Builders of small model aircraft, cars and robots need a micro analog hobby servo: a small actuator that turns a lever to the angle set by a radio receiver. It sits in tight, light structures, so its size and mass matter as much as its force. It has to drop into existing mounts and accept existing levers. It should come with its mounting screws and a choice of levers.

It works in dry, dusty air and is not exposed to water. Loads reverse often, and a jammed linkage can stall it. Owners also turn the output by hand, slowly, past its working travel.

This is a cheap product. The maker is a plastics moulder with a small assembly line. Its general moulds hold 0.1 mm, and finer ones must earn their cost. Moulds with slides are to be avoided.

| Subject | Target or limit |
|---|---|
| Stall torque | 44 mN m at 4.8 V; 54 mN m at 6 V (0.55 kg on a 10 mm lever) |
| Stall duration | 2 s without damage |
| Steady load | one third of stall torque |
| Speed, unloaded | 750°/s at 6 V |
| Travel | 60° each way for pulses of 900 to 2100 µs |
| Turned slowly by hand | firm end to travel, no damage |
| Mass with lead and plug | 5 g at most |
| Mount | cut-out 20.4 × 9.0 mm; 1.5 mm screws 23.5 mm apart |
| Output axis | 6.15 mm from the nearer screw |
| Room, without a lever | 30 mm along the mount; 16.5 mm below its face, 11.5 mm above |
| Output end | 20-tooth spline, 3.9 mm across |
| Levers supplied | 5 to 11 mm |
| Connection | 150 mm lead; three-way plug for 0.64 mm square pins at 2.54 mm |
| Volume | 200,000 a year |

## Design

Heights are from the base of the case. x runs from the case's centre towards the lead.

**What the lever and the cut-out demand**

1. **Loads.** 0.55 kg on 10 mm is 5.4 N × 10 mm = 54 mN m. A shorter lever pulls harder: at 4.3 mm, the shortest I supply, 54 / 4.3 = 12.6 N. That pull sizes the output bearing.

2. **Width.** I make the case 19.9 × 8.2 mm. Walls of 0.7 mm leave 6.8 mm inside. Walls of 1.0 mm would leave 6.2 mm, with no clearance for a 6.2 mm position sensor. In our presses nylon fills 0.7 mm and ABS does not, so the shells are PA6. Beside the wheels the gear room thins the walls to (8.2 − 7.06) / 2 = 0.57 mm, and draft takes that to about 0.5 mm; whether nylon fills them there is to be tested.

**Four shafts in one line**

3. **Motor upright.** A 6 × 10 mm coreless motor stands at one end, parallel to the output. Lying down, it would take 10 mm of the case's length instead of 6 mm, and need a crown gear, whose mesh also depends on axial position. Upright, every stage is a plain spur pair.

4. **Sensor on the output axis.** A potentiometer below the output reads the output angle directly. On an earlier shaft it would turn too far and miss the backlash after it. Its 1.3 mm shaft also serves as the third gear's axle, which saves a pin.

5. **Ratio.** The motor gives 0.38 mN m at 6 V and 0.26 A. I assume that two thirds of the torque survives five meshes.
   - Torque needs at least 54 / (0.38 × 0.67) = 212:1.
   - Speed allows at most 33,000 / 125 rpm = 264:1.
   - I choose 3.75 × 3.91 × 2.5 × 2.4 × 2.5 = 220:1.

6. **Five stages, not four.** Four equal stages need 3.85:1 each. On the 4.4 mm centres between main pin and output, that takes a wheel of 7.0 mm pitch diameter, before its tooth tips. The gear room is 7.06 mm across. With five stages the largest wheel is 6.84 mm over its tips.

**Teeth that carry 17 N**

7. **Size follows torque.** Modules grow from 0.15 to 0.3 and faces from 0.8 to 3.7 mm. The last mesh carries 54 / 3.14 mm = 17 N. With the whole load on one tooth tip, I estimate root stresses of 37 MPa in nylon (yield 45, damp) and 50 MPa in acetal (yield 65). These still need testing.

8. **Plastic gears.** The output gear is about 140 mm³, so it weighs 0.2 g in acetal and 1.1 g in steel. Steel there alone would take the servo past 5 g. The first four meshes pair acetal with nylon. The last and slowest is acetal on acetal, for strength. All are greased.

9. **Precision moulds for the gears and their seats.** At 0.1 mm error, teeth of module 0.15 would not run. Bores and journals are held to 0.01 mm and shaft centres to 0.02 mm. The moulds are cut for nylon that has taken up its water; in dry air it shrinks, so the play left in meshes and bearings must be worked out. This is where finer tooling earns its cost.

**An output that is pulled, pushed and turned by hand**

10. **Bearings.** The 4.0 mm journal runs in a 4.04 mm bore in the cover, with 1.08 mm of full bearing length. The sensor shaft steadies the lower end in the deck.
    - The lever's pull puts 12.6 × 13.6 / 9.1 = 19 N on the upper bearing.
    - The last mesh pushes with 54 / 2.82 mm = 19 N along its line of action, which adds 19 × 6.4 / 9.1 = 13 N.
    - The sum, 32 N / (4.0 × 1.08) mm², is 7.4 MPa.
   - With pull and mesh opposed, the deck's reaction is 12.6 × 4.5 / 9.1 + 19 × 2.7 / 9.1 = 12 N. It bends the 1.3 mm sensor shaft at about 12 × 4.5 / 0.22 mm³ = 250 MPa, before the third gear's load. Soft brass yields at about half that, so the full load must be worked out and the shaft made of hard brass or steel, then tested.

11. **Axial push.** It passes from the output gear through the third gear to a boss on the deck. The sensor shaft floats 0.3 mm, so the push does not reach the sensor.

12. **End stops.** A lug on the output gear meets the ends of a groove in the cover at 90° each way. The sensor covers 220°. At stall torque the lug would press at 18 N / 0.53 mm² = 34 MPa. Damp nylon yields at 45 MPa, which takes 71 mN m, or 6 N on the longest lever. A slow hand can exceed that, so lug and groove must be enlarged. Nor would they withstand a motor arriving at full speed. The controller is therefore to keep its target within 75°.

**A case reached from both sides**

13. **Three shells.** Gears go in from above, motor and sensor from below, so the deck belongs to a middle case. A two-part case needs a loose deck plate, and that adds a fit between shaft centres. Two 1 × 17 mm screws close all three shells and reach 3.35 mm into the cover.

14. **Mounting.** Tabs 1.1 mm thick, 27.2 mm over all, have 2.1 mm holes at the given pitch. Two 1.5 × 4 mm screws come with them.

15. **Levers.** Three nylon horns give radii from 4.3 to 12.1 mm. Their sockets are 0.03 mm tight on the spline. Moulds good to 0.1 mm can't hold that, so the sockets need precision inserts too.

**Control and wiring**

16. **Board.** A 10.4 × 6.6 mm board lies flat below the sensor. It holds a small controller, a 1.8 A motor bridge against 0.26 A at stall, and a 5 V regulator. Each input pulse gets one drive pulse. After 2 s of stall the controller is to cut the motor's heat from 0.26² × 22 = 1.5 W to 0.3 W.
    - A shorted board could draw 6 V / 0.16 Ω = 37 A through a lead meant for 1 A, and burn it. A 0.75 A chip fuse under the board therefore sits in the supply. It passes the 2 × 0.26 = 0.52 A of a motor reversed at full speed. Its resistance, 0.25 Ω at most, costs 0.26 × 0.25 = 0.07 V, about 1% of the torque. Of the board's parts the model draws only this fuse.
    - A program that hung during a stall would leave the 1.5 W on. The controller's own watchdog therefore resets it after 0.1 s. A reset frees the bridge's inputs, which are pulled low, so the motor is off until the program runs again.

17. **Wires.** Two run to the motor and three to the sensor. The sensor's lie in a loop, so the board can be soldered outside the case and lifted out again. The lead leaves low in the end wall; epoxy at the board takes its pull.

**Making**

- Shells and horns: moulded PA6, without slides.
- Motor pinion, second, fourth and output gears: moulded acetal.
- First and third gears: moulded PA6.
- Board: FR4, etched and reflowed in panels.
- Labels and insulating film: die-cut polyester.
- Bought: motor, potentiometer, steel pins, screws, lead with plug, fuse, grease and adhesives.

**Assembly and service**

1. Press the pinion onto the motor. Glue motor and sensor into the middle case from below.
2. Press in both gear pins. Stack the second, first, third and fourth gears.
3. Support the sensor shaft's tail and press on the output gear. Grease the train and fit the cover.
4. Put the film on the sensor's back. Thread the lead through the cap and solder all eight wires with the board outside.
5. Fold the board in, bond the lead, close the cap and drive the screws.
6. Seal the lead notch, test, store the neutral position and apply the labels. Pack the loose horns and screws.

For service, slit the labels, peel out the lead seal and remove the screws.

**Check against the brief**

| Target | Verdict |
|---|---|
| Stall torque | To be tested: 0.38 × 220 × 0.67 = 56 mN m at 6 V, 55.4 after the fuse's 1%, and 0.8 of that, 44.3, at 4.8 V, if two thirds pass the gears |
| 2 s stall | To be tested; 1.5 W of heat in the motor |
| Steady load | To be tested for tooth wear, and for root fatigue as loads reverse |
| Speed | To be tested; 900°/s before friction |
| Travel | Stops and sensor allow 60° each way; the response to the pulses is to be tested |
| Turned by hand | Stops at 90°; lug to be enlarged, strength to be tested |
| Mass | 4.5 g as drawn, against 5 g; to be weighed with the board's undrawn parts |
| Mount | Met: 19.9 × 8.4 mm over the labels, tilted in with the lead's end first; holes 23.5 mm apart |
| Output axis | Met: 6.15 mm |
| Room, without a lever | Met: 27.2 mm long, 14.6 below, 10.1 above |
| Spline | Met: 20 teeth, 3.9 mm across |
| Levers | Met: 4.3 to 12.1 mm |
| Connection | Met: 150 mm lead, three sockets at 2.54 mm for 0.64 mm pins |
| Volume | Not shown for 200,000 a year: mould cavities and assembly time to be worked out, output rate to be tested |
| Low cost | Not costed; moulds, parts and labour to be priced |

Weak spots still open:

- Tooth margin at stall is only about 1.2, and there is no clutch, so a blow on the horn can strip the gears; the buyer is to say whether the horn should break first.
- Lost motion at the horn is estimated at 2°; the buyer is to be asked for a limit.
- The slim sensor shaft is heavily bent when the shortest lever is pulled at stall, hence the harder metal it needs.
- The case screws pass a nominal 0.09 mm from the first wheel, which the general moulds' 0.1 mm can use up. Their holes must be placed as finely as the shafts, and their straightness needs checking.
- Flat seams and labels slow dust, not water; the bare end seams and greased output are to be tried in dust.

Stall protection depends on the controller's program, which is still to be written. The fuse guards against a short on the board, not one in the lead itself (that needs a fuse at the receiver), and its voltage drop comes off a slim torque margin. Before release the fuse is to be tried with a shorted board, the watchdog with the program halted while the motor drives a jammed horn.

design.py (build123d, millimetres) builds the pieces and their assembly, and ends with product, the parts list, where each made piece names the folder of its shop programs. Its other words: bodies: what moves as one, the first standing still; joins: how the copies of a body hold; joints: a tree, each at 0 in the pose drawn; flexible: thin and springy; stops: copies that meet at the end of a range; couples: gears, screws, belts and cables; cables: drawn only; order: each copy with the way it comes from, and how far; show: about six seconds of the product at work; beside: lies by the product; in_place: wound, tied or threaded where it sits; yearly: how many are made in a year; spec: the ratings, loads, sizes and flows of such a product; drives: what moves each axis; tools: tool points with their payload. Part 1 of 2:

FILE: design.py
"""JX analog micro servo: a coreless motor, five spur stages, a potentiometer and a control board in a three-part case."""

import math

from build123d import *


# Case
LENGTH, WIDTH, CORNER = 19.9, 8.2, 1.0
LOWER_SEAM, UPPER_SEAM, ROOF, TOWER_TOP = 6.3, 14.6, 19.1, 21.8
EDGE, SMALL_EDGE = 0.25, 0.15
DRAFT = 0.5
WALL, ROOF_WALL, INNER_ROUND = 0.7, 0.7, 0.2  # thin enough to need nylon
SEAM_PLAY, LEAD_IN, CLEAR = 0.03, 0.2, 0.1
TAB_SPAN, TAB_THICK, TAB_RADIUS, TAB_CORNER = 27.2, 1.1, 5.2, 0.6
MOUNT_PITCH, MOUNT_HOLE = 23.5, 2.1
TOWER_D, LOBE_D, LOBE_BLEND = 8.5, 4.7, 0.8
BOSS_X, BOSS_LENGTH, BOSS_WIDTH, BOSS_HIGH = 0.8, 2.7, 1.8, 0.4
DIMPLE_X, DIMPLE_D, DIMPLE_DEEP = 0.45, 1.0, 0.35
HOLLOW_LENGTH, HOLLOW_WIDTH, HOLLOW_DEEP = 1.9, 1.1, 0.12
STEP_FROM, RECESS_FROM, RECESS_TO = -8.9, -8.2, -3.4
RECESS_WIDTH, RECESS_DEEP, STEP_DEEP = 7.4, 0.7, 0.3
LEAD_NOTCH_WIDTH, LEAD_NOTCH_HIGH = 2.7, 2.0
LABEL_LENGTH, LABEL_HIGH, LABEL_CORNER, LABEL_THICK, LABEL_FROM = 18.4, 14.8, 1.2, 0.1, 0.9

# Case screws
SCREW_X, SCREW_Y = -2.65, 2.95
HEAD_NOTCH, HEAD_SEAT = 2.5, 0.95
SCREW_D, SCREW_LENGTH, SCREW_HEAD_D, SCREW_HEAD_HIGH = 1.0, 17, 1.9, 0.8
SCREW_CLEAR, SCREW_PILOT, SCREW_BOSS, SCREW_END_ROOM, HEAD_PAD = 1.15, 0.8, 2.2, 0.5, 0.5

# Axes
OUTPUT_X, MAIN_PIN_X = 5.6, 1.2
SMALL_PIN_X, MOTOR_X = -2.95, -5.8

# Gears: module, teeth, profile shift, tip and root diameter. 3.75 x 3.91 x 2.5 x 2.4 x 2.5 = 220:1, of whose torque two thirds arrive.
# At stall, with the whole load on one tooth's tip, the nylon roots bear 37 MPa at most (yield 45, damp) and the acetal ones 50 (yield 65).
# The acetal pinions have thick teeth and shallow gaps, so that their rims fill.
# Teeth this fine need precision moulds, cut for nylon that has taken up its water: bores and journals true to 0.01, shaft centres to 0.02.
# With that error and all bearing play taken up, every mesh keeps a contact ratio of 1.1.
PINIONS = [(0.15, 8, 0.2, 1.56, 0.86), (0.15, 11, 0.5, 2.06, 1.38), (0.2, 12, 0.55, 3.0, 2.1), (0.25, 10, 0.7, 3.16, 2.08), (0.3, 8, 0.8, 3.32, 2.0)]
WHEELS = [(0.15, 30, -0.2, 4.76, 4.06), (0.15, 43, 0.22, 6.84, 6.16), (0.2, 30, 0.61, 6.62, 5.72), (0.25, 24, -0.03, 6.64, 5.56), (0.3, 20, -0.03, 6.72, 5.4)]
FACES = [0.8, 0.8, 1.0, 2.0, 3.7]
PRESSURE_ANGLE, BACKLASH = 20, 0.025
ROOT_ROUND = 0.3  # in modules
PINION_TURNS = [0, 0, 0, 180, 0]  # each pinion points a tooth at its wheel, and the wheel a gap at the pinion
WHEEL_TURNS = [turn + 180 + 180 / teeth for turn, (_, teeth, *_) in zip(PINION_TURNS, WHEELS)]
CEILING, WHEEL_GAP, END_PLAY, BORE_PLAY = 20.6, 0.2, 0.05, 0.025
# The wheels step down from the ceiling to the deck; the first lies flush with the third's top, its pinion downward
STACK_Z = [CEILING - sum(face + WHEEL_GAP for face in FACES[k:]) for k in range(1, 5)]
WHEEL_Z = [STACK_Z[1] + FACES[2] - FACES[0], *STACK_Z]
WHEEL_TOP = [z + face for z, face in zip(WHEEL_Z, FACES)]
DECK = WHEEL_Z[1] - WHEEL_GAP
THRUST_HIGH, FIRST_HUB_D = 0.1, 1.4  # the plain collar on each pinion's end, and the first gear's hub
GATES, GATE_WELL_D, GATE_WELL_DEEP = 3, 0.8, 0.3
GATE_RINGS = [root_d / 3 for *_, root_d in WHEELS]  # radii, outside the thrust faces
GEAR_ROOM, FOURTH_ROOM, PINION_ROOM = 7.06, 6.9, 3.5
MAIN_PIN_D, MAIN_PIN_LENGTH, MAIN_PIN_Z = 1.0, 12, 9.35
SMALL_PIN_D, SMALL_PIN_LENGTH = 0.8, 4
PIN_PRESS, PILOT_PLAY, PIN_BOSS = 0.01, 0.01, 2.2  # the press only stands the pins up; deck and cover trap them
KNURL_TEETH, KNURL_BITE = 12, 0.1  # on the motor's shaft

# Output: 20-tooth micro servo spline
HEIGHT, JOURNAL_D = 24.7, 4.0
SPLINE_TEETH, SPLINE_D, SPLINE_ROOT, SPLINE_LENGTH, SPLINE_CHAMFER = 20, 3.9, 3.6, 2.7, 0.3
CENTRE_HOLE, CENTRE_MOUTH = 1.2, 1.45
JOURNAL_PLAY, BEARING_D, BEARING_MOUTH, THRUST_RING_D = 0.04, 5.0, 0.12, 4.9
THRUST_BOSS_D, THRUST_BOSS_ANGLE = 3.0, 250
TRAVEL, STOP_ANGLE = 60, 90  # each way: 900 to 2100 microseconds, and the hard stops
LUG_ANGLE, LUG_REACH, GROOVE_DEEP = 36, 3.43, 0.7
HUB_D, RIM_D, CORING_DEEP = 2.3, 4.1, 0.9

# Inside the middle case and the bottom cap
DECK_THICK, SPIGOT_HIGH = 0.9, 1.0
DECK_UNDER, MOTOR_TOP = DECK - DECK_THICK, DECK - WALL
SMALL_PIN_Z = MOTOR_TOP  # through the deck, on the cradle's rib
POST, POST_TAPER, RIB_X, RIB_LENGTH, RIB_REACH, RIB_THICK = 0.9, 5, -1.0, 2.8, 0.6, 0.7
MOTOR_D, MOTOR_LENGTH, CRADLE_LENGTH, MOTOR_OHMS = 6, 10, 5, 22
MOTOR_NOSE_D, MOTOR_NOSE_HIGH, MOTOR_EDGE, MOTOR_CAP_D, MOTOR_CAP_DEEP = 2.2, 0.5, 0.4, 5, 0.4
MOTOR_SHAFT_D, MOTOR_KNURL, MOTOR_BORE_DEEP, TIP_CHAMFER = 0.8, 1.0, 9, 0.08
MOTOR_REAR = MOTOR_TOP - MOTOR_LENGTH
PINION_HUB_D, PINION_HUB_HIGH, PINION_FACE = 2.0, 1.2, 1.1
PINION_Z = WHEEL_Z[0] - WHEEL_GAP - PINION_HUB_HIGH
POT_D, POT_HIGH, POT_KEY_WIDTH, POT_KEY_REACH, POT_CUP_D, POT_CUP_DEEP = 6.2, 2.4, 1.0, 3.5, 5.0, 0.4
POT_SHAFT_D, POT_COLLAR_D, POT_FLAT, FLAT_LENGTH, PILOT_DEEP = 1.3, 1.7, 1.0, 2.2, 0.9
SHAFT_PRESS, SHAFT_FLOAT = 0.04, 0.3  # the shaft floats further than the gears can move, so no thrust reaches the sensor
POT_BACK, SHAFT_BORE_DEEP = DECK_UNDER - POT_HIGH, PILOT_DEEP + FLAT_LENGTH + SHAFT_FLOAT
TERMINAL_LENGTH, TERMINAL_WIDTH, TERMINAL_THICK = 0.8, 0.7, 0.2
GLUE_GAP = 0.04
FILM_LENGTH, FILM_WIDTH, FILM_CORNER, FILM_THICK = 4.2, 5.2, 1.2, 0.1

# Control board; its pads are given along the case
BOARD_X, BOARD_Z, BOARD_LENGTH, BOARD_WIDTH, BOARD_THICK, BOARD_CORNER = 3.75, 4.4, 10.4, 6.6, 0.8, 0.5
POT_PAD_X, LEAD_PAD_X, MOTOR_PAD_X, PAD_PITCH, PAD_HOLE = 8.05, 6.6, -0.55, 1.2, 0.5
PEG_X, PEG_D, BOARD_NOTCH_D = -0.15, 0.9, 1.0
BOARD_NIP = 0.04  # the case screws press the posts' tips so far onto the board
FUSE_X, FUSE_LENGTH, FUSE_WIDTH, FUSE_HIGH = 4.6, 1.6, 0.8, 0.5  # size 0603, under the board beside the lead's pads
RELIEF_WIDTH, RELIEF_HIGH = 1.3, 1.1
BOARD_TOP = BOARD_Z + BOARD_THICK
ROW = (-1, 0, 1)
PADS = [(x, k * PAD_PITCH) for x in (POT_PAD_X, LEAD_PAD_X) for k in ROW] + [(MOTOR_PAD_X, k * PAD_PITCH / 2) for k in (-1, 1)]
PEGS = [(PEG_X, side * BOARD_WIDTH / 2) for side in (-1, 1)]
WIRE_D, WIRE_BEND, WIRE_LOOP_X = 0.3, 0.9, 1.0  # inner wires

# Lead, 150 long, and its JR plug for 0.64 square pins at 2.54
LEAD_D, LEAD_Z, LEAD_BEND = 0.7, 1.3, 2.4
COIL_X, COIL_Y, COIL_RADIUS, COIL_TURNS, COIL_RISE = 32.5, 7.7, 6.5, 2.75, 0.9
PLUG_X, PLUG_Y = COIL_X - COIL_RADIUS, -7.5
PLUG_LENGTH, PLUG_WIDTH, PLUG_THICK, PLUG_PITCH, PLUG_CHAMFER = 14, 7.9, 2.6, 2.54, 0.7
PLUG_COLLAR, PLUG_WINDOW_X, PLUG_WINDOW, PLUG_LATCH, PLUG_SLIT = 4.2, 9.8, 1.7, 2.4, 0.2
CONTACT_SIDE, CONTACT_FROM, CONTACT_LENGTH, CONTACT_BORE = 1.7, 2.5, 10.5, 0.9

# Horns and their screws, supplied loose
HORN_HUB_D, HORN_HUB_HIGH, ARM_THICK, HUB_BLEND = 5.8, 4.2, 1.1, 0.6
HORN_WEB, HORN_SCREW_HOLE, HORN_HEAD_ROOM, SPLINE_GRIP = 0.8, 1.6, 3.4, 0.03
SOCKET_FLOOR = HORN_HUB_HIGH - SPLINE_LENGTH + 0.1
LINK_HOLE, LINK_PITCH = 1.0, 2.2
LONG_ARM, SHORT_ARM, ARM_TIP, ARM_ROOT = 13.8, 8.2, 3.4, 3.8
LOOSE_SCREW_D, LOOSE_SCREW_LENGTH, FLANGE_D, FLANGE_THICK, LOOSE_HEAD_D, LOOSE_HEAD_HIGH = 1.5, 4, 3.0, 0.3, 2.3, 1.1
SHARP_POINT, BLUNT_POINT = 0.8, 0.25  # in diameters
# Where they lie: x, y, heading
DOUBLE_HORN_AT, CROSS_HORN_AT, SINGLE_HORN_AT = (-25, 0, 75), (-36.6, 7.6, 40), (-47.4, 17.2, -3)
MOUNTING_SCREWS_AT, HORN_SCREW_AT = [(-21.4, 16.3, 105), (-41.3, 20.6, 120)], (-25.6, 16.4, 87)

ON_BASE = (Align.CENTER, Align.CENTER, Align.MIN)
SCREWS = [(SCREW_X, side * SCREW_Y) for side in (-1, 1)]
INNER_X, INNER_Y = LENGTH / 2 - WALL, WIDTH / 2 - WALL


def polar(radius, degrees):
    return radius * math.cos(math.radians(degrees)), radius * math.sin(math.radians(degrees))


def level(z):
    return Plane.XY.offset(z)


def case_outline(inset=0.0):
    """The case's rounded rectangle, drawn in by inset."""
    with BuildSketch(mode=Mode.PRIVATE) as outline:
        RectangleRounded(LENGTH - 2 * inset, WIDTH - 2 * inset, max(CORNER - inset, 0.3))
    return outline.sketch


def drafted(sketch, z_from, z_to, edge=0.0):
    """A flat sketch drawn from one height to another, its sides leaning in by the mould's draft; edge rounds the far end."""
    with BuildPart(mode=Mode.PRIVATE) as prism:
        with BuildSketch(level(z_from)):
            add(sketch)
        extrude(amount=z_to - z_from)
        draft([face for face in prism.faces() if abs(face.normal_at().Z) < 0.5], level(z_from), math.copysign(DRAFT, z_to - z_from))
        if edge:
            fillet(prism.faces().sort_by(Axis.Z)[-1 if z_to > z_from else 0].edges(), edge)
    return prism.part


def sector(radius, angle):
    """A slice of a disc, even about +x."""
    with BuildSketch(mode=Mode.PRIVATE) as slice_:
        with BuildLine():
            ThreePointArc(polar(radius, -angle / 2), (radius, 0), polar(radius, angle / 2))
            Polyline(polar(radius, angle / 2), (0, 0), polar(radius, -angle / 2))
        make_face()
    return slice_.sketch


def knurled_end(d, length):
    """A shaft's end with a straight knurl and a chamfer."""
    with BuildPart(mode=Mode.PRIVATE) as end:
        Cylinder(d / 2, length, align=ON_BASE)
        chamfer(end.edges().group_by(Axis.Z)[-1], TIP_CHAMFER)
        with BuildSketch():
            with PolarLocations(d / 2, KNURL_TEETH):
                Rectangle(KNURL_BITE, KNURL_BITE, rotation=45)
        extrude(amount=length, mode=Mode.SUBTRACT)
    return end.part


def gear_outline(module, teeth, shift, tip_d, root_d, turn=0.0):
    """An involute spur gear with round roots; a tooth lies at the angle turn."""
    alpha = math.radians(PRESSURE_ANGLE)
    base = module * teeth / 2 * math.cos(alpha)
    half_gap = (math.pi / 2 - 2 * shift * math.tan(alpha) + BACKLASH / module / 2) / teeth - math.tan(alpha) + alpha
    first, last = (math.sqrt(max((r / base) ** 2 - 1, 0)) for r in (root_d / 2 + ROOT_ROUND * module, tip_d / 2 + BACKLASH / 2))
    rolls = [first + (last - first) * k / 4 for k in range(5)]
    flank = [polar(base * math.hypot(1, roll), math.degrees(half_gap + roll - math.atan(roll))) for roll in rolls]
    with BuildSketch(mode=Mode.PRIVATE) as gap:
        with BuildLine():
            left, right = (Spline(*((x, side * y) for x, y in flank)) for side in (1, -1))
            ThreePointArc(left @ 0, (root_d / 2, 0), right @ 0)
            Polyline(left @ 1, (tip_d / 2 + module, 0), right @ 1)
        make_face()
    with BuildSketch(mode=Mode.PRIVATE) as outline:
        Circle(tip_d / 2)
        with PolarLocations(0, teeth, start_angle=turn + 180 / teeth):
            add(gap.sketch, mode=Mode.SUBTRACT)
    return outline.sketch


def spline_outline(grip=0.0):
    """The 20-tooth serration; grip makes it tighter for a horn's socket."""
    step = 360 / SPLINE_TEETH
    corners = ((SPLINE_ROOT, -0.4), (SPLINE_D, -0.12), (SPLINE_D, 0.12), (SPLINE_ROOT, 0.4))
    with BuildSketch(mode=Mode.PRIVATE) as outline:
        Polygon(*(polar((d - grip) / 2, (k + part) * step) for k in range(SPLINE_TEETH) for d, part in corners), align=None)
    return outline.sketch


def flatted_shaft(grip=0.0):
    """The sensor shaft's section, with its flat toward the lug; grip makes it tighter for the output gear's bore."""
    with BuildSketch(mode=Mode.PRIVATE) as outline:
        Circle((POT_SHAFT_D - grip) / 2)
        split(bisect_by=Plane.YZ.offset(POT_FLAT - (POT_SHAFT_D + grip) / 2), keep=Keep.BOTTOM)
    return outline.sketch


def make_top_cover():
    with BuildPart() as cover:
        # Roof, with the gear tower and the lobe over the main pin
        add(drafted(case_outline(), UPPER_SEAM, ROOF, SMALL_EDGE))
        with BuildSketch(mode=Mode.PRIVATE) as tower:
            with Locations((OUTPUT_X, 0)):
                Circle(TOWER_D / 2)
            with Locations(((MAIN_PIN_X + OUTPUT_X) / 2, 0)):
                SlotCenterToCenter(OUTPUT_X - MAIN_PIN_X, LOBE_D)
            fillet(tower.vertices().filter_by_position(Axis.X, MAIN_PIN_X + 0.1, OUTPUT_X), LOBE_BLEND)
        add(drafted(tower.sketch, ROOF - ROOF_WALL, TOWER_TOP, EDGE))
        add(drafted(case_outline(), UPPER_SEAM, HEIGHT), mode=Mode.INTERSECT)
        # Mounting tabs
        with BuildSketch(mode=Mode.PRIVATE) as tabs:
            SlotOverall(TAB_SPAN, 2 * TAB_RADIUS)
            Rectangle(2 * TAB_SPAN, WIDTH, mode=Mode.INTERSECT)
            fillet(tabs.vertices().filter_by(lambda v: abs(v.Y) > 1), TAB_CORNER)
        add(drafted(tabs.sketch, UPPER_SEAM, UPPER_SEAM + TAB_THICK, SMALL_EDGE))
        with GridLocations(MOUNT_PITCH, 0, 2, 1):
            Hole(MOUNT_HOLE / 2, HEIGHT)
        # Boss on the lobe, with its hollow and dimple
        with BuildSketch(level(TOWER_TOP)):
            with Locations((BOSS_X, 0)):
                SlotOverall(BOSS_LENGTH, BOSS_WIDTH)
        extrude(amount=BOSS_HIGH)
        fillet(cover.faces().sort_by(Axis.Z)[-1].edges(), EDGE)
        with BuildSketch(level(TOWER_TOP + BOSS_HIGH)):
            with Locations((BOSS_X, 0)):
                SlotOverall(HOLLOW_LENGTH, HOLLOW_WIDTH)
        extrude(amount=-HOLLOW_DEEP, mode=Mode.SUBTRACT)
        with Locations((DIMPLE_X, 0, TOWER_TOP + BOSS_HIGH)):
            Hole(DIMPLE_D / 2, DIMPLE_DEEP)
        # Stepped recess over the motor
        for start, deep in ((STEP_FROM, STEP_DEEP), (RECESS_FROM, RECESS_DEEP)):
            with BuildSketch(level(ROOF)):
                with Locations(((start + RECESS_TO) / 2, 0)):
                    RectangleRounded(RECESS_TO - start, RECESS_WIDTH, EDGE)
            extrude(amount=-deep, mode=Mode.SUBTRACT)
        # Room over the motor, as far as the bridge that holds the small pin
        bridge_from = SCREW_X - SCREW_BOSS / 2
        with BuildSketch(mode=Mode.PRIVATE) as room:
            add(case_outline(WALL))
            split(bisect_by=Plane.YZ.offset(bridge_from), keep=Keep.BOTTOM)
        add(drafted(room.sketch, UPPER_SEAM, ROOF - RECESS_DEEP - ROOF_WALL, INNER_ROUND), mode=Mode.SUBTRACT)
        # Gear room; the walls are thinned beside the wheels
        with BuildSketch(mode=Mode.PRIVATE) as room:
            add(case_outline(WALL))
            split(bisect_by=Plane.YZ.offset(SCREW_X + SCREW_BOSS / 2))
        add(drafted(room.sketch, UPPER_SEAM, ROOF - ROOF_WALL, INNER_ROUND), mode=Mode.SUBTRACT)
        for x, d, top in ((MAIN_PIN_X, FOURTH_ROOM, ROOF - ROOF_WALL), (OUTPUT_X, GEAR_ROOM, CEILING), (MAIN_PIN_X, PINION_ROOM, CEILING)):
            with Locations((x, 0, UPPER_SEAM)):
                Cone(d / 2 + (top - UPPER_SEAM) * math.tan(math.radians(DRAFT)), d / 2, top - UPPER_SEAM, align=ON_BASE, mode=Mode.SUBTRACT)
        # Output bearing, whole all round, and outside its collar the groove whose ends stop the lug
        with Locations(Location((OUTPUT_X, 0, CEILING), (180, 0, 0))):
            CounterSinkHole((JOURNAL_D + JOURNAL_PLAY) / 2, (JOURNAL_D + JOURNAL_PLAY) / 2 + BEARING_MOUTH, counter_sink_angle=90)
        with BuildSketch(level(CEILING)):
            with Locations((OUTPUT_X, 0)):
                add(sector(GEAR_ROOM / 2, 2 * STOP_ANGLE + LUG_ANGLE))
                Circle(BEARING_D / 2, mode=Mode.SUBTRACT)
        extrude(amount=GROOVE_DEEP, mode=Mode.SUBTRACT)
        # Sockets of the gear pins and pilot holes of the case screws, with lead-ins
        for x, d, mouth, top in ((MAIN_PIN_X, MAIN_PIN_D, CEILING, MAIN_PIN_Z + MAIN_PIN_LENGTH), (SMALL_PIN_X, SMALL_PIN_D, UPPER_SEAM, SMALL_PIN_Z + SMALL_PIN_LENGTH)):
            with Locations(Location((x, 0, mouth), (180, 0, 0))):
                CounterSinkHole((d + PILOT_PLAY) / 2, (d + LEAD_IN) / 2, top + WHEEL_GAP - mouth, 90)
        with Locations(*(Location((x, y, UPPER_SEAM), (180, 0, 0)) for x, y in SCREWS)):
            CounterSinkHole(SCREW_PILOT / 2, SCREW_CLEAR / 2, HEAD_SEAT + SCREW_LENGTH + SCREW_END_ROOM - UPPER_SEAM, 60)
    return cover.part


def corner_posts(ends):
    """Posts in the corners of the given ends; they reach into the walls."""
    with BuildSketch(mode=Mode.PRIVATE) as posts:
        with Locations(*((end * INNER_X, 0) for end in ends)):
            with GridLocations(0, 2 * INNER_Y, 1, 2):
                RectangleRounded(2 * POST, 2 * POST, EDGE)
    return posts.sketch


def supports(ends):
    """Corner posts, and a rib beside each screw; the ribs and the posts toward the lead hold the board."""
    with BuildSketch(mode=Mode.PRIVATE) as posts:
        add(corner_posts(ends))
        with Locations((RIB_X, 0)):
            with GridLocations(0, 2 * INNER_Y, 1, 2):
                RectangleRounded(RIB_LENGTH, 2 * RIB_REACH, EDGE)
    return posts.sketch


def make_middle_case():
    with BuildPart() as case:
        add(drafted(case_outline(), LOWER_SEAM, UPPER_SEAM))
        # Room under the deck, between screw bosses, posts and ribs
        with BuildSketch(mode=Mode.PRIVATE) as room:
            add(case_outline(WALL))
            add(supports((-1, 1)), mode=Mode.SUBTRACT)
            with Locations(*((x, math.copysign(INNER_Y, y)) for x, y in SCREWS)):
                SlotCenterToCenter(2 * (INNER_Y - SCREW_Y), SCREW_BOSS, rotation=90, mode=Mode.SUBTRACT)
        add(drafted(room.sketch, LOWER_SEAM, DECK_UNDER, INNER_ROUND), mode=Mode.SUBTRACT)
        # Well over the deck for the lower gears; the walls are thinned beside the wheels and backed beside the screws
        with BuildSketch(mode=Mode.PRIVATE) as well:
            add(case_outline(WALL))
            with Locations((MAIN_PIN_X, 0), (OUTPUT_X, 0)):
                Circle(GEAR_ROOM / 2)
            add(corner_posts((-1, 1)), mode=Mode.SUBTRACT)
            with Locations(*((x, math.copysign(INNER_Y, y)) for x, y in SCREWS)):
                Rectangle(SCREW_BOSS, 2 * (INNER_Y - SCREW_Y), mode=Mode.SUBTRACT)
        add(drafted(well.sketch, UPPER_SEAM, DECK), mode=Mode.SUBTRACT)
        # Crossed ribs from which the motor's cradle and the sensor's keyed pocket are cut
        for x, d, rib, end in ((MOTOR_X, MOTOR_D, RIB_THICK, MOTOR_TOP - CRADLE_LENGTH), (OUTPUT_X, POT_D, POT_KEY_WIDTH + 2 * WALL, POT_BACK)):
            with BuildSketch(mode=Mode.PRIVATE) as ribs:
                with Locations((x, 0)):
                    Rectangle(d + 2 * RIB_THICK, rib)
                    Rectangle(rib, WIDTH)
                add(case_outline(WALL / 2), mode=Mode.INTERSECT)
            add(drafted(ribs.sketch, DECK_UNDER, end))
        # Boss of the main pin, whose top is the second gear's thrust face
        with Locations((MAIN_PIN_X, 0, MAIN_PIN_Z - WALL)):
            Cylinder(PIN_BOSS / 2, WHEEL_Z[1] - END_PLAY - MAIN_PIN_Z + WALL, align=ON_BASE)
        # Thrust boss, open toward the second wheel: a push on the spline reaches it through the third gear
        with BuildSketch(level(DECK)):
            with Locations((OUTPUT_X, 0)):
                add(sector(THRUST_BOSS_D / 2, THRUST_BOSS_ANGLE))
        extrude(amount=WHEEL_Z[2] - END_PLAY - DECK)
        # Motor seat, and the pilot for its nose, which sets the first mesh
        with Locations(Location((MOTOR_X, 0, MOTOR_TOP - CRADLE_LENGTH), (180, 0, 0))):
            CounterSinkHole((MOTOR_D + GLUE_GAP) / 2, MOTOR_D / 2 + LEAD_IN / 2, CRADLE_LENGTH, 60)
        with Locations(Location((MOTOR_X, 0, MOTOR_TOP), (180, 0, 0))):
            CounterSinkHole((MOTOR_NOSE_D + PILOT_PLAY) / 2, (MOTOR_NOSE_D + LEAD_IN) / 2, counter_sink_angle=90)
        # Sensor pocket and the sensor shaft's bearing
        with BuildSketch(level(DECK_UNDER)):
            with Locations((OUTPUT_X, 0)):
                Circle((POT_D + GLUE_GAP) / 2)
                Rectangle(POT_KEY_REACH + CLEAR / 2, POT_KEY_WIDTH + CLEAR, align=(Align.MIN, Align.CENTER))
        extrude(amount=-POT_HIGH, mode=Mode.SUBTRACT)
        with Locations(Location((OUTPUT_X, 0, DECK_UNDER), (180, 0, 0))):
            CounterSinkHole((POT_COLLAR_D + BORE_PLAY) / 2, POT_COLLAR_D / 2 + LEAD_IN, counter_sink_angle=90)
        # Posts that locate the bottom cap and clamp the board on its ledges
        with BuildSketch(level(LOWER_SEAM)):
            add(supports((-1, 1)))
            add(case_outline(WALL + SEAM_PLAY), mode=Mode.INTERSECT)
            with Locations((SCREW_X, 0)):
                Rectangle(SCREW_BOSS + CLEAR, WIDTH, mode=Mode.SUBTRACT)
        extrude(amount=BOARD_TOP - BOARD_NIP - LOWER_SEAM, taper=POST_TAPER)
        # Pegs that locate the board by its notches
        with BuildSketch(level(LOWER_SEAM)):
            with Locations(*PEGS):
                Circle(PEG_D / 2)
            add(case_outline(WALL + SEAM_PLAY), mode=Mode.INTERSECT)
        extrude(amount=BOARD_Z + CLEAR - LOWER_SEAM)
        chamfer([edge for face in case.faces().group_by(Axis.Z)[0] for edge in face.edges()], SMALL_EDGE)
        # Spigots that locate the top cover
        with BuildSketch(level(UPPER_SEAM)):
            add(corner_posts((-1, 1)))
            add(case_outline(WALL + SEAM_PLAY), mode=Mode.INTERSECT)
        extrude(amount=SPIGOT_HIGH)
        chamfer([edge for face in case.faces().group_by(Axis.Z)[-1] for edge in face.edges()], LEAD_IN)
        # Pin seats and screw holes
        for x, d, mouth, floor in ((MAIN_PIN_X, MAIN_PIN_D, WHEEL_Z[1] - END_PLAY, MAIN_PIN_Z), (SMALL_PIN_X, SMALL_PIN_D, DECK, SMALL_PIN_Z)):
            with Locations((x, 0, mouth)):
                CounterSinkHole((d - PIN_PRESS) / 2, (d + LEAD_IN) / 2, mouth - floor, 90)
        with Locations(*((x, y, UPPER_SEAM) for x, y in SCREWS)):
            Hole(SCREW_CLEAR / 2)
    return case.part


def make_bottom_cap():
    with BuildPart() as cap:
        add(drafted(case_outline(), LOWER_SEAM, 0, EDGE))
        # Room between the screw bosses
        with BuildSketch(mode=Mode.PRIVATE) as room:
            add(case_outline(WALL))
            with Locations(*((x, math.copysign(INNER_Y, y)) for x, y in SCREWS)):
                SlotCenterToCenter(2 * (INNER_Y - SCREW_Y), SCREW_BOSS, rotation=90, mode=Mode.SUBTRACT)
        add(drafted(room.sketch, LOWER_SEAM, WALL, INNER_ROUND), mode=Mode.SUBTRACT)
        # Ledges under the board
        with BuildSketch(mode=Mode.PRIVATE) as ledges:
            add(supports((1,)))
            add(case_outline(WALL / 2), mode=Mode.INTERSECT)
        for ledge in ledges.faces():
            add(drafted(ledge, WALL, BOARD_Z))
        # Pads over the screw heads and at the far wall; the seat in all three traps the motor by its rim
        with BuildSketch(level(WALL)):
            with Locations(*((x, math.copysign(WIDTH / 2, y)) for x, y in SCREWS)):
                SlotCenterToCenter(WIDTH - 2 * SCREW_Y, HEAD_NOTCH + 2 * ROOF_WALL, rotation=90)
            with Locations((-INNER_X, 0)):
                RectangleRounded(2 * POST, POST, EDGE)
            add(case_outline(WALL / 2), mode=Mode.INTERSECT)
        extrude(amount=HEAD_SEAT + HEAD_PAD - WALL)
        with Locations((MOTOR_X, 0, MOTOR_REAR - END_PLAY)):
            Cylinder(MOTOR_D / 2 + CLEAR, HEAD_PAD, align=ON_BASE, mode=Mode.SUBTRACT)
        # Notches for the screw heads, open to the sides
        with BuildSketch():
            with Locations(*((x, math.copysign(WIDTH / 2, y)) for x, y in SCREWS)):
                SlotCenterToCenter(WIDTH - 2 * SCREW_Y, HEAD_NOTCH, rotation=90)
        extrude(amount=HEAD_SEAT, mode=Mode.SUBTRACT)
        with Locations(*((x, y, LOWER_SEAM) for x, y in SCREWS)):
            Hole(SCREW_CLEAR / 2)
        # Notch for the lead
        with BuildSketch(Plane.YZ.offset(LENGTH / 2)):
            RectangleRounded(LEAD_NOTCH_WIDTH, 2 * LEAD_NOTCH_HIGH, LEAD_D / 2)
        extrude(amount=-WALL - LEAD_IN, mode=Mode.SUBTRACT)
    return cap.part


def compound_gear(stage, shaft_d, height, hub_high=0.0):
    """The wheel of one stage with the pinion of the next on it, and a plain thrust collar on the pinion's end."""
    *_, pinion_root_d = PINIONS[stage + 1]
    with BuildPart() as gear:
        extrude(gear_outline(*WHEELS[stage], WHEEL_TURNS[stage]), amount=FACES[stage])
        extrude(gear_outline(*PINIONS[stage + 1], PINION_TURNS[stage + 1]), amount=height - THRUST_HIGH)
        Cylinder((pinion_root_d - CLEAR / 2) / 2, height, align=ON_BASE)
        # Wells that keep the gates' stubs under the wheel's face
        with BuildSketch():
            with PolarLocations(GATE_RINGS[stage], GATES):
                Circle(GATE_WELL_D / 2)
        extrude(amount=GATE_WELL_DEEP, mode=Mode.SUBTRACT)
        # A gear that hangs pinion down has a thrust hub on its wheel
        if hub_high:
            with Locations((0, 0, -hub_high)):
                Cylinder(FIRST_HUB_D / 2, hub_high, align=ON_BASE)
        # Bore, with its lead-in where the shaft enters
        with Locations(Location((0, 0, height)) if hub_high else Location((0, 0, 0), (180, 0, 0))):
            CounterSinkHole((shaft_d + BORE_PLAY) / 2, (shaft_d + LEAD_IN) / 2, counter_sink_angle=60)
    return gear.part


def make_first_gear():
    return compound_gear(0, SMALL_PIN_D, WHEEL_TOP[0] - DECK - END_PLAY, hub_high=UPPER_SEAM - END_PLAY - WHEEL_TOP[0])


def make_second_gear():
    return compound_gear(1, MAIN_PIN_D, WHEEL_Z[3] - END_PLAY - WHEEL_Z[1])


def make_third_gear():
    return compound_gear(2, POT_SHAFT_D, WHEEL_Z[4] - END_PLAY - WHEEL_Z[2])


def make_fourth_gear():
    return compound_gear(3, MAIN_PIN_D, CEILING - END_PLAY - WHEEL_Z[3])


def make_output_gear():
    top = HEIGHT - WHEEL_Z[4]
    with BuildPart() as gear:
        # Wheel, thrust ring, and the stop lug outside the bearing's collar
        extrude(gear_outline(*WHEELS[4], WHEEL_TURNS[4]), amount=FACES[4])
        Cylinder(THRUST_RING_D / 2, CEILING - END_PLAY - WHEEL_Z[4], align=ON_BASE)
        with BuildSketch():
            add(sector(LUG_REACH, LUG_ANGLE))
            Circle((BEARING_D + CLEAR) / 2, mode=Mode.SUBTRACT)
        extrude(amount=CEILING + GROOVE_DEEP - CLEAR - WHEEL_Z[4])
        # Journal, and the 20-tooth spline with its chamfer
        Cylinder(JOURNAL_D / 2, top - SPLINE_LENGTH, align=ON_BASE)
        extrude(spline_outline(), amount=top)
        with BuildSketch(Plane.XZ):
            Polygon((SPLINE_D / 2 - SPLINE_CHAMFER, top), (SPLINE_D / 2 + SPLINE_CHAMFER, top - 2 * SPLINE_CHAMFER), (SPLINE_D / 2 + SPLINE_CHAMFER, top), align=None)
        revolve(axis=Axis.Z, mode=Mode.SUBTRACT)
        # Round pilot and flatted bore for the sensor shaft: the flat clocks the sensor to the lug
        with Locations(Location((0, 0, 0), (180, 0, 0))):
            CounterSinkHole((POT_SHAFT_D - SHAFT_PRESS) / 2, (POT_SHAFT_D + LEAD_IN) / 2, PILOT_DEEP, 90)
        extrude(flatted_shaft(SHAFT_PRESS), amount=SHAFT_BORE_DEEP, mode=Mode.SUBTRACT)
        # Centre hole: the horn screw cuts into its top
        with Locations((0, 0, top)):
            CounterSinkHole(CENTRE_HOLE / 2, CENTRE_MOUTH / 2, top - SHAFT_BORE_DEEP, 60)
        # Coring, which hides the gates, between the rim and the hub, whose foot is the lower thrust face
        with BuildSketch():
            Circle(RIM_D / 2)
            Circle(HUB_D / 2, mode=Mode.SUBTRACT)
        extrude(amount=CORING_DEEP, mode=Mode.SUBTRACT)
    return gear.part


def make_grease():
    with BuildPart() as bead:
        with BuildSketch(Plane.XZ):
            Polygon((JOURNAL_D / 2, 0), (JOURNAL_D / 2 + SMALL_EDGE, 0), (JOURNAL_D / 2, SMALL_EDGE), align=None)
        revolve(axis=Axis.Z)
    return bead.part


def make_motor_pinion():
    with BuildPart() as pinion:
        Cylinder(PINION_HUB_D / 2, PINION_HUB_HIGH, align=ON_BASE)
        extrude(gear_outline(*PINIONS[0]), amount=PINION_HUB_HIGH + PINION_FACE)
        # Blind bore for the knurl, within the hub, so that the teeth don't swell
        with Locations(Location((0, 0, 0), (180, 0, 0))):
            CounterSinkHole((MOTOR_SHAFT_D - KNURL_BITE) / 2, (MOTOR_SHAFT_D + KNURL_BITE) / 2, MOTOR_KNURL, 60)
    return pinion.part


def make_motor_can():
    with BuildPart() as can:
        with Locations((0, 0, -MOTOR_LENGTH)):
            Cylinder(MOTOR_D / 2, MOTOR_LENGTH, align=ON_BASE)
        fillet(can.edges().group_by(Axis.Z)[-1], MOTOR_EDGE)
        Cylinder(MOTOR_NOSE_D / 2, MOTOR_NOSE_HIGH, align=ON_BASE)
        with Locations((0, 0, -MOTOR_LENGTH)):
            Hole(MOTOR_CAP_D / 2, MOTOR_CAP_DEEP)
        with Locations((0, 0, MOTOR_NOSE_HIGH)):
            Hole((MOTOR_SHAFT_D + BORE_PLAY) / 2, MOTOR_BORE_DEEP)
    return can.part


def make_motor_shaft():
    with BuildPart() as shaft:
        with BuildSketch(level(PINION_Z - MOTOR_TOP)):
            Circle(MOTOR_SHAFT_D / 2)
        extrude(amount=-MOTOR_BORE_DEEP)
        with Locations((0, 0, PINION_Z - MOTOR_TOP)):
            add(knurled_end(MOTOR_SHAFT_D, MOTOR_KNURL))
    return shaft.part


def make_potentiometer():
    with BuildPart() as body:
        with BuildSketch():
            Circle(POT_D / 2)
            Rectangle(POT_KEY_REACH, POT_KEY_WIDTH, align=(Align.MIN, Align.CENTER))
        extrude(amount=-POT_HIGH)
        chamfer(body.faces().sort_by(Axis.Z)[-1].edges(), LEAD_IN)
        # Only the rim of its cup touches the deck; the shaft runs through to its back
        CounterBoreHole((POT_COLLAR_D + BORE_PLAY) / 2, POT_CUP_D / 2, POT_CUP_DEEP)
        with BuildSketch(level(-POT_HIGH)):
            with Locations((POT_PAD_X - OUTPUT_X, 0)):
                with GridLocations(0, PAD_PITCH, 1, len(ROW)):
                    Rectangle(TERMINAL_THICK, TERMINAL_WIDTH)
        extrude(amount=-TERMINAL_LENGTH)
    return body.part


def make_potentiometer_shaft():
    flat_from = WHEEL_Z[4] + PILOT_DEEP - SHAFT_FLOAT - DECK_UNDER
    with BuildPart() as shaft:
        # Collar that runs in the deck, the third gear's journal, and the flat for the output gear
        with Locations((0, 0, SHAFT_FLOAT - POT_HIGH)):
            Cylinder(POT_COLLAR_D / 2, WHEEL_Z[2] - POT_BACK - 2 * SHAFT_FLOAT, align=ON_BASE)
        Cylinder(POT_SHAFT_D / 2, flat_from, align=ON_BASE)
        extrude(flatted_shaft(), amount=flat_from + SHAFT_FLOAT + FLAT_LENGTH)
        chamfer(shaft.faces().sort_by(Axis.Z)[-1].edges(), SMALL_EDGE)
    return shaft.part


def gear_pin(d, length):
    with BuildPart() as pin:  # ISO 8734 or ISO 2338
        Cylinder(d / 2, length, align=ON_BASE)
        chamfer(pin.edges().filter_by(GeomType.CIRCLE), d / 10)
    return pin.part


def make_main_pin():
    return gear_pin(MAIN_PIN_D, MAIN_PIN_LENGTH)


def make_small_pin():
    return gear_pin(SMALL_PIN_D, SMALL_PIN_LENGTH)


def make_control_board():
    with BuildPart() as board:
        with BuildSketch():
            RectangleRounded(BOARD_LENGTH, BOARD_WIDTH, BOARD_CORNER)
            with Locations(*((x - BOARD_X, y) for x, y in PADS)):
                Circle(PAD_HOLE / 2, mode=Mode.SUBTRACT)
            with Locations(*((x - BOARD_X, y) for x, y in PEGS)):
                Circle(BOARD_NOTCH_D / 2, mode=Mode.SUBTRACT)
        extrude(amount=BOARD_THICK)
    return board.part


def make_fuse():
    with BuildPart() as fuse:
        Box(FUSE_LENGTH, FUSE_WIDTH, FUSE_HIGH, align=(Align.CENTER, Align.CENTER, Align.MAX))
    return fuse.part


def make_insulating_film():
    with BuildPart() as film:
        with BuildSketch():
            RectangleRounded(FILM_LENGTH, FILM_WIDTH, FILM_CORNER)
        extrude(amount=FILM_THICK)
    return film.part


def make_lead_seal():
    with BuildPart() as seal:  # a bead of silicone that fills the notch round the wires, and peels out for service
        with BuildSketch(Plane.YZ):
            RectangleRounded(LEAD_NOTCH_WIDTH, 2 * LEAD_NOTCH_HIGH, LEAD_D / 2)
            with Locations((0, EDGE)):
                Rectangle(WIDTH, WIDTH, align=(Align.CENTER, Align.MIN), mode=Mode.INTERSECT)
            with Locations((0, LEAD_Z)):
                SlotOverall(len(ROW) * LEAD_D, LEAD_D, mode=Mode.SUBTRACT)
        extrude(amount=WALL)
    return seal.part


def make_strain_relief():
    with BuildPart() as bead:  # epoxy round the lead's wires where they leave the board
        with BuildSketch():
            SlotCenterToCenter(2 * PAD_PITCH, RELIEF_WIDTH, rotation=90)
        extrude(amount=-RELIEF_HIGH)
        fillet(bead.faces().sort_by(Axis.Z)[0].edges(), LEAD_IN)
        with GridLocations(0, PAD_PITCH, 1, len(ROW)):
            Hole(LEAD_D / 2)
    return bead.part


def make_label():
    with BuildPart() as label:
        with BuildSketch():
            RectangleRounded(LABEL_LENGTH, LABEL_HIGH, LABEL_CORNER)
        extrude(amount=LABEL_THICK)
    return label.part


def tapping_screw(d, length, head_d, head_high, point, flange=False):
    """A cross-recessed pan-head screw for plastics."""
    with BuildPart() as screw:
        Cylinder(head_d / 2, head_high, align=ON_BASE)
        fillet(screw.edges().group_by(Axis.Z)[-1], 0.4 * head_high)
        if flange:
            Cylinder(FLANGE_D / 2, FLANGE_THICK, align=ON_BASE)
        with BuildSketch(Plane.XZ):
            Polygon((0, 0), (0, -length), (d / 2 - point / 2, -length), (d / 2, point - length), (d / 2, 0), align=None)
        revolve(axis=Axis.Z)
        with BuildSketch(level(head_high)):
            for turn in (0, 90):
                Rectangle(0.55 * head_d, 0.14 * head_d, rotation=turn)
        extrude(amount=-0.6 * head_high, mode=Mode.SUBTRACT)
    return screw.part


def make_case_screw():
    return tapping_screw(SCREW_D, SCREW_LENGTH, SCREW_HEAD_D, SCREW_HEAD_HIGH, SHARP_POINT * SCREW_D)


def make_mounting_screw():
    return tapping_screw(LOOSE_SCREW_D, LOOSE_SCREW_LENGTH, LOOSE_HEAD_D, LOOSE_HEAD_HIGH, SHARP_POINT * LOOSE_SCREW_D, flange=True)


def make_horn_screw():
    return tapping_screw(LOOSE_SCREW_D, LOOSE_SCREW_LENGTH, LOOSE_HEAD_D, LOOSE_HEAD_HIGH, BLUNT_POINT * LOOSE_SCREW_D, flange=True)


def horn(arms, reach, root_width, holes):
    """A horn on its flat face, socket up: arms evenly round the hub, each with a row of linkage holes."""
    tip = reach - ARM_TIP / 2
    foot, top = (HORN_HUB_D - CLEAR) / 2 + HUB_BLEND, ARM_THICK + HUB_BLEND
    with BuildPart() as part:
        with BuildSketch():
            with PolarLocations(0, arms):
                Polygon((0, -root_width / 2), (tip, -ARM_TIP / 2), (tip, ARM_TIP / 2), (0, root_width / 2), align=None)
            with PolarLocations(tip, arms):
                Circle(ARM_TIP / 2)
            for k in range(holes):
                with PolarLocations(tip - k * LINK_PITCH, arms):
                    Circle(LINK_HOLE / 2, mode=Mode.SUBTRACT)
        extrude(amount=top)
        # The arms' faces blend up into the hub
        with BuildSketch(Plane.XZ):
            with BuildLine():
                RadiusArc((foot, ARM_THICK), (foot - HUB_BLEND, top), HUB_BLEND)
                Polyline((foot - HUB_BLEND, top), (reach + 1, top), (reach + 1, ARM_THICK), (foot, ARM_THICK))
            make_face()
        revolve(axis=Axis.Z, mode=Mode.SUBTRACT)
        with BuildSketch():
            Circle(HORN_HUB_D / 2)
        extrude(amount=HORN_HUB_HIGH, taper=DRAFT)
        fillet(part.edges().group_by(Axis.Z)[-1], EDGE)
        # Socket for the 20-tooth spline, a push fit, with a lead-in
        with BuildSketch(level(SOCKET_FLOOR)):
            add(spline_outline(SPLINE_GRIP))
        extrude(amount=SPLINE_LENGTH, mode=Mode.SUBTRACT)
        with Locations((0, 0, HORN_HUB_HIGH - SPLINE_CHAMFER)):
            Cone(SPLINE_ROOT / 2 - 0.05, SPLINE_ROOT / 2 - 0.05 + SPLINE_CHAMFER, SPLINE_CHAMFER, align=ON_BASE, mode=Mode.SUBTRACT)
        # Seat of the horn screw
        with Locations(Location((0, 0, 0), (180, 0, 0))):
            CounterBoreHole(HORN_SCREW_HOLE / 2, HORN_HEAD_ROOM / 2, SOCKET_FLOOR - HORN_WEB)
    return part.part


def make_single_horn():
    return horn(1, LONG_ARM, ARM_ROOT, 4)


def make_double_horn():
    return horn(2, LONG_ARM, HORN_HUB_D - 0.2, 4)


def make_cross_horn():
    return horn(4, SHORT_ARM, ARM_TIP, 2)


def make_plug_housing():
    """JR servo plug: the wires enter at x = 0, the receiver's pins at the far end."""
    sockets = [k * PLUG_PITCH for k in ROW]
    with BuildPart() as housing:
        with BuildSketch(Plane.YZ) as section:
            Rectangle(PLUG_WIDTH, PLUG_THICK, align=(Align.CENTER, Align.MIN))
            chamfer(section.vertices().group_by(Axis.Y)[0], PLUG_CHAMFER)
        extrude(amount=PLUG_LENGTH)
        Box(PLUG_COLLAR, PLUG_WIDTH, PLUG_THICK, align=(Align.MIN, Align.CENTER, Align.MIN))
        for side, length in ((CONTACT_SIDE, CONTACT_FROM + CONTACT_LENGTH), (CONTACT_BORE, PLUG_LENGTH)):
            with BuildSketch(Plane.YZ):
                with Locations(*((y, PLUG_THICK / 2) for y in sockets)):
                    Rectangle(side, side)
            extrude(amount=length, mode=Mode.SUBTRACT)
        # Latch windows, and the slits that free the latches
        with BuildSketch(level(PLUG_THICK)):
            with Locations(*((PLUG_WINDOW_X, y) for y in sockets)):
                Rectangle(PLUG_WINDOW, CONTACT_SIDE)
                with Locations((-(PLUG_WINDOW + PLUG_LATCH) / 2, 0)):
                    with GridLocations(0, CONTACT_SIDE - PLUG_SLIT, 1, 2):
                        Rectangle(PLUG_LATCH, PLUG_SLIT)
        extrude(amount=-PLUG_THICK / 2, mode=Mode.SUBTRACT)
    return housing.part


def make_plug_contact():
    with BuildPart() as contact:
        with BuildSketch(Plane.YZ):
            Rectangle(CONTACT_SIDE, CONTACT_SIDE)
            Rectangle(CONTACT_BORE, CONTACT_BORE, mode=Mode.SUBTRACT)
        extrude(amount=CONTACT_LENGTH)
    return contact.part


def lead_wire(k):
    """One of the lead's three wires: from its pad, out through the notch, round the coil and into its contact."""
    y, radius = k * LEAD_D, COIL_RADIUS - k * LEAD_D
    way = [([LEAD_PAD_X, k * PAD_PITCH, BOARD_Z], [0, 0, -1]), ([LEAD_PAD_X, k * PAD_PITCH, LEAD_Z + LEAD_BEND], [0, 0, -1]),
           ([LEAD_PAD_X + LEAD_BEND, y, LEAD_Z], [1, 0, 0]), ([LENGTH / 2 + 1, y, LEAD_Z], [1, 0, 0]), ([TAB_SPAN / 2 + 3, y + LEAD_D, LEAD_Z], [1, 0.05, -0.05])]
    for eighth in range(round(8 * COIL_TURNS) + 1):
        dx, dy = polar(radius, 45 * eighth - 90)
        way.append(([COIL_X + dx, COIL_Y + dy, LEAD_D / 2 + COIL_RISE * eighth / 8], [*polar(1, 45 * eighth), 0]))
    way += [([PLUG_X + k * PLUG_PITCH, PLUG_Y - x, PLUG_THICK / 2], [0, -1, 0]) for x in (0, CONTACT_FROM + 1)]
    return [["case", point, heading] for point, heading in way]


def motor_wire(side):
    y, rear = side * PAD_PITCH / 2, MOTOR_REAR + MOTOR_CAP_DEEP
    start, low = MOTOR_X + MOTOR_D / 5, rear - WIRE_BEND
    way = [([start, y, rear], [0, 0, -1]), ([start + WIRE_BEND, y, low], [1, 0, 0]),
           ([MOTOR_PAD_X - WIRE_BEND, y, low], [1, 0, 0]), ([MOTOR_PAD_X, y, rear], [0, 0, 1]), ([MOTOR_PAD_X, y, BOARD_Z], [0, 0, 1])]
    return [["case", point, heading] for point, heading in way]


def sensor_wire(k):
    """A service loop between sensor and board: the board stands outside the case while it is soldered, and folds in."""
    high = POT_BACK - TERMINAL_LENGTH / 2
    low = high - 2 * WIRE_BEND
    way = [(POT_PAD_X, high, [-1, 0, 0]), (WIRE_LOOP_X, high, [-1, 0, 0]), (WIRE_LOOP_X - WIRE_BEND, high - WIRE_BEND, [0, 0, -1]), (WIRE_LOOP_X, low, [1, 0, 0]),
           (POT_PAD_X - WIRE_BEND, low, [1, 0, 0]), (POT_PAD_X, low - WIRE_BEND, [0, 0, -1]), (POT_PAD_X, BOARD_TOP, [0, 0, -1])]
    return [["case", [x, k * PAD_PITCH, z], heading] for x, z, heading in way]


def on_floor(x, y, heading):
    return Location((x, y, 0), heading)


def lying(place, point):
    """A loose screw on the floor, resting on its flange and where its point begins."""
    tilt = math.atan((FLANGE_D - LOOSE_SCREW_D) / 2 / (LOOSE_SCREW_LENGTH - point * LOOSE_SCREW_D))
    return on_floor(*place) * Location((0, 0, FLANGE_D / 2 * math.cos(tilt)), (0, math.degrees(tilt) - 90, 0))

if __name__ == "__main__":
    label, case_screw, contact, mounting_screw = make_label(), make_case_screw(), make_plug_contact(), make_mounting_screw()
    plug = on_floor(PLUG_X, PLUG_Y, -90)
    assembly = Compound(children=[
        Location((0, 0, 0)) * make_middle_case(),  # Middle case-1
        Location((0, 0, 0)) * make_top_cover(),  # Top cover-1
        Location((0, 0, 0)) * make_bottom_cap(),  # Bottom cap-1
        *[Location((x, y, HEAD_SEAT), (180, 0, 0)) * case_screw for x, y in SCREWS],  # Case screw
        *[Location((0, side * WIDTH / 2, LABEL_FROM + LABEL_HIGH / 2), (-90 * side, 0, 0)) * label for side in (-1, 1)],  # Label
        Location((MOTOR_X, 0, MOTOR_TOP)) * make_motor_can(),  # Motor can-1
        Location((MOTOR_X, 0, MOTOR_TOP)) * make_motor_shaft(),  # Motor shaft-1
        Location((MOTOR_X, 0, PINION_Z)) * make_motor_pinion(),  # Motor pinion-1
        Location((SMALL_PIN_X, 0, SMALL_PIN_Z)) * make_small_pin(),  # Small pin-1
        Location((MAIN_PIN_X, 0, MAIN_PIN_Z)) * make_main_pin(),  # Main pin-1
        Location((SMALL_PIN_X, 0, WHEEL_TOP[0]), (180, 0, 0)) * make_first_gear(),  # First gear-1
        Location((MAIN_PIN_X, 0, WHEEL_Z[1])) * make_second_gear(),  # Second gear-1
        Location((OUTPUT_X, 0, WHEEL_Z[2])) * make_third_gear(),  # Third gear-1
        Location((MAIN_PIN_X, 0, WHEEL_Z[3])) * make_fourth_gear(),  # Fourth gear-1
        Location((OUTPUT_X, 0, WHEEL_Z[4])) * make_output_gear(),  # Output gear-1
        Location((OUTPUT_X, 0, CEILING - END_PLAY)) * make_grease(),  # Grease-1
        Location((OUTPUT_X, 0, DECK_UNDER)) * make_potentiometer(),  # Potentiometer-1
        Location((OUTPUT_X, 0, DECK_UNDER)) * make_potentiometer_shaft(),  # Potentiometer shaft-1
        Location((OUTPUT_X, 0, POT_BACK - FILM_THICK)) * make_insulating_film(),  # Insulating film-1
        Location((BOARD_X, 0, BOARD_Z)) * make_control_board(),  # Control board-1
        Location((FUSE_X, 0, BOARD_Z)) * make_fuse(),  # Fuse-1
        Location((LEAD_PAD_X, 0, BOARD_Z)) * make_strain_relief(),  # Strain relief-1
        Location((INNER_X - LEAD_IN, 0, 0)) * make_lead_seal(),  # Lead seal-1
        plug * make_plug_housing(),  # Plug housing-1
        *[plug * Location((CONTACT_FROM, k * PLUG_PITCH, PLUG_THICK / 2)) * contact for k in ROW],  # Plug contact
        on_floor(*DOUBLE_HORN_AT) * make_double_horn(),  # Double horn-1
        on_floor(*CROSS_HORN_AT) * make_cross_horn(),  # Cross horn-1
        on_floor(*SINGLE_HORN_AT) * make_single_horn(),  # Single horn-1
        *[lying(place, SHARP_POINT) * mounting_screw for place in MOUNTING_SCREWS_AT],  # Mounting screw
        lying(HORN_SCREW_AT, BLUNT_POINT) * make_horn_screw(),  # Horn screw-1
    ])

MOTOR = f"coreless motor 6 x 10, knurled shaft 0.8, 6 V, 33000 rpm, {MOTOR_OHMS} ohm, 0.4 mN m at stall"
SENSOR = "servo potentiometer 6.2 mm, 5k linear, 220 deg, shaft 1.3 with flat"
PLUG = "servo lead 150 mm, 32 AWG, with JR plug, 3 sockets at 2.54, 6 V 1 A"
UP, DOWN = [0, 0, 1], [0, 0, -1]
TRAIN = [("motor", "Motor pinion-1", MOTOR_X), ("first gear", "First gear-1", SMALL_PIN_X), ("second gear", "Second gear-1", MAIN_PIN_X),
         ("third gear", "Third gear-1", OUTPUT_X), ("fourth gear", "Fourth gear-1", MAIN_PIN_X), ("output", "Output gear-1", OUTPUT_X)]
LOOSE = ["Single horn-1", "Double horn-1", "Cross horn-1", "Horn screw-1", "Mounting screw-1", "Mounting screw-2"]

product = {
    "name": "JX analog micro servo",
    "yearly": 200000,
    # Four meshes run acetal on nylon; the last and slowest runs acetal on acetal. All are greased
    "pieces": {
        "Top cover": {"folder": "top_cover", "material": "PA6", "finish": "#1c2126 plastic"},
        "Middle case": {"folder": "middle_case", "material": "PA6", "finish": "#1c2126 plastic"},
        "Bottom cap": {"folder": "bottom_cap", "material": "PA6", "finish": "#1c2126 plastic"},
        "Label": {"folder": "label", "material": "PET", "finish": "#666d73 plastic", "flexible": True},
        "Motor pinion": {"folder": "motor_pinion", "material": "acetal (POM)", "finish": "white plastic"},
        "First gear": {"folder": "first_gear", "material": "PA6", "finish": "white plastic"},
        "Second gear": {"folder": "second_gear", "material": "acetal (POM)", "finish": "white plastic"},
        "Third gear": {"folder": "third_gear", "material": "PA6", "finish": "white plastic"},
        "Fourth gear": {"folder": "fourth_gear", "material": "acetal (POM)", "finish": "white plastic"},
        "Output gear": {"folder": "output_gear", "material": "acetal (POM)", "finish": "#f4f3ea plastic"},
        "Control board": {"folder": "control_board", "material": "FR4", "finish": "green"},
        "Insulating film": {"folder": "insulating_film", "material": "PET", "finish": "#d9b23c plastic"},
        "Single horn": {"folder": "single_horn", "material": "PA6", "finish": "white plastic"},
        "Double horn": {"folder": "double_horn", "material": "PA6", "finish": "white plastic"},
        "Cross horn": {"folder": "cross_horn", "material": "PA6", "finish": "white plastic"},
        "Motor can": {"bought": MOTOR, "material": "steel, nickel plated", "finish": "nickel", "grams": 1.1},
        "Motor shaft": {"bought": MOTOR, "material": "stainless steel", "finish": "steel", "grams": 0.05},
        "Potentiometer": {"bought": SENSOR, "material": "plastic", "finish": "black plastic", "grams": 0.17},
        "Potentiometer shaft": {"bought": SENSOR, "material": "brass", "finish": "brass", "grams": 0.11},
        "Main pin": {"bought": "hardened dowel pin 1 m6 x 12, steel, ISO 8734", "material": "steel", "finish": "steel", "grams": 0.07},
        "Small pin": {"bought": "ISO2338 0.8x4"},
        "Case screw": {"bought": "TAPPING 1x17"},
        "Fuse": {"bought": "chip fuse 0603, 0.75 A, fast, 32 V, 0.25 ohm at most", "material": "ceramic", "finish": "white plastic", "grams": 0.002},
        "Strain relief": {"bought": "epoxy resin, one bead", "material": "epoxy resin", "finish": "#d8d2b8 plastic", "grams": 0.004},
        "Lead seal": {"bought": "silicone adhesive, one bead", "material": "silicone", "finish": "black rubber", "grams": 0.003},
        "Grease": {"bought": "silicone grease, 10 mg, on all teeth, pins and thrust faces and both output bearings", "material": "silicone grease", "finish": "#e8e6dc plastic"},
        "Plug housing": {"bought": PLUG, "material": "plastic", "finish": "black plastic", "grams": 0.2},
        "Plug contact": {"bought": PLUG, "material": "phosphor bronze", "finish": "tin", "grams": 0.05},
        "Horn screw": {"bought": "washer-head screw for plastics 1.5 x 4, blunt", "material": "steel", "finish": "nickel", "grams": 0.08},
        "Mounting screw": {"bought": "washer-head screw for plastics 1.5 x 4, pointed", "material": "steel", "finish": "nickel", "grams": 0.08},
    },
    "bodies": {
        "case": ["Middle case-1"],
        "output": ["Output gear-1", "Potentiometer shaft-1", "Grease-1"],
        "fourth gear": ["Fourth gear-1"],
        "third gear": ["Third gear-1"],
        "second gear": ["Second gear-1"],
        "first gear": ["First gear-1"],
        "motor": ["Motor shaft-1", "Motor pinion-1"],
    },
    "joins": [
        ["Motor pinion-1", "Motor shaft-1", "press"],
        ["Output gear-1", "Potentiometer shaft-1", "press"],
        ["Main pin-1", "Middle case-1", "press"],
        ["Small pin-1", "Middle case-1", "press"],
        ["Motor can-1", "Middle case-1", "glue"],
        ["Potentiometer-1", "Middle case-1", "glue"],
        ["Fuse-1", "Control board-1", "glue"],  # soldered
        ["Strain relief-1", "Control board-1", "glue"],
        ["Lead seal-1", "Bottom cap-1", "glue"],
        ["Insulating film-1", "Potentiometer-1", "glue"],
        *[[label, shell, "glue"] for label in ("Label-1", "Label-2") for shell in ("Top cover-1", "Middle case-1", "Bottom cap-1")],
    ],
    # The output's range is that of pulses from 900 to 2100 microseconds; other pulses take it to 75 degrees at most, and only a hand to the stops
    "joints": [
        {"name": "output", "type": "hinge", "on": "case", "moves": "output", "at": [OUTPUT_X, 0, TOWER_TOP], "axis": UP, "range": [-TRAVEL, TRAVEL]},
        *[{"name": name, "type": "hinge", "on": "case", "moves": name, "at": [x, 0, z], "axis": UP} for (name, _, x), z in zip(TRAIN[:5], [MOTOR_TOP, *WHEEL_Z])],
    ],
    "stops": [{"joint": "output", "at": side * STOP_ANGLE, "between": ["Output gear-1", "Top cover-1"]} for side in (-1, 1)],
    "couples": [{"follows": TRAIN[k][0], "drive": TRAIN[k + 1][0], "ratio": -WHEELS[k][1] / PINIONS[k][1], "between": [TRAIN[k][1], TRAIN[k + 1][1]]} for k in reversed(range(5))],
    # At 6 V the motor gets 0.26 A and gives 0.38 mN m; x 220 x 0.67 is 56 mN m, 55.4 after the fuse. It turns 60 degrees in 0.08 s, start included.
    "drives": [{"joint": "output", "by": ["Motor can-1", "Motor shaft-1"], "rated": 0.044, "peak": 0.054, "speed": 750, "brake": False}],
    "tools": [{"on": "Output gear-1", "at": [OUTPUT_X, 0, HEIGHT], "payload_kg": 0.55}],
    # Rails: 4.8 to 6 V (the parts bear 7), 0.27 A at stall, from the receiver by the red and brown wires to J1, then the fuse F1 (0.75 A); 5 V at most, 3 mA, from the regulator U3.
    # Signal: the orange wire to J1, held low by R2, then R1 and the controller U1. Motor: the bridge U2 (1.8 A), pads M1, two wires.
    # Potentiometer: ground, wiper and 5 V, pads RV1, three wires.
    # U1's watchdog resets it after 0.1 s of a hung program; U2's inputs, pulled low, then stop the motor.
    # There is no brake, fan or stop button: pulling the plug stops the servo. U1 cuts a stall's 1.5 W to 0.3 W after 2 s.
    "cables": [
        *[{"d": LEAD_D, "finish": colour, "through": lead_wire(k)} for k, colour in zip(ROW, ("#f08a24 plastic", "#d8262c plastic", "#5a3420 plastic"))],
        *[{"d": WIRE_D, "finish": colour, "through": motor_wire(side)} for side, colour in ((-1, "red plastic"), (1, "blue plastic"))],
        *[{"d": WIRE_D, "finish": colour, "through": sensor_wire(k)} for k, colour in zip(ROW, ("black plastic", "white plastic", "red plastic"))],
    ],
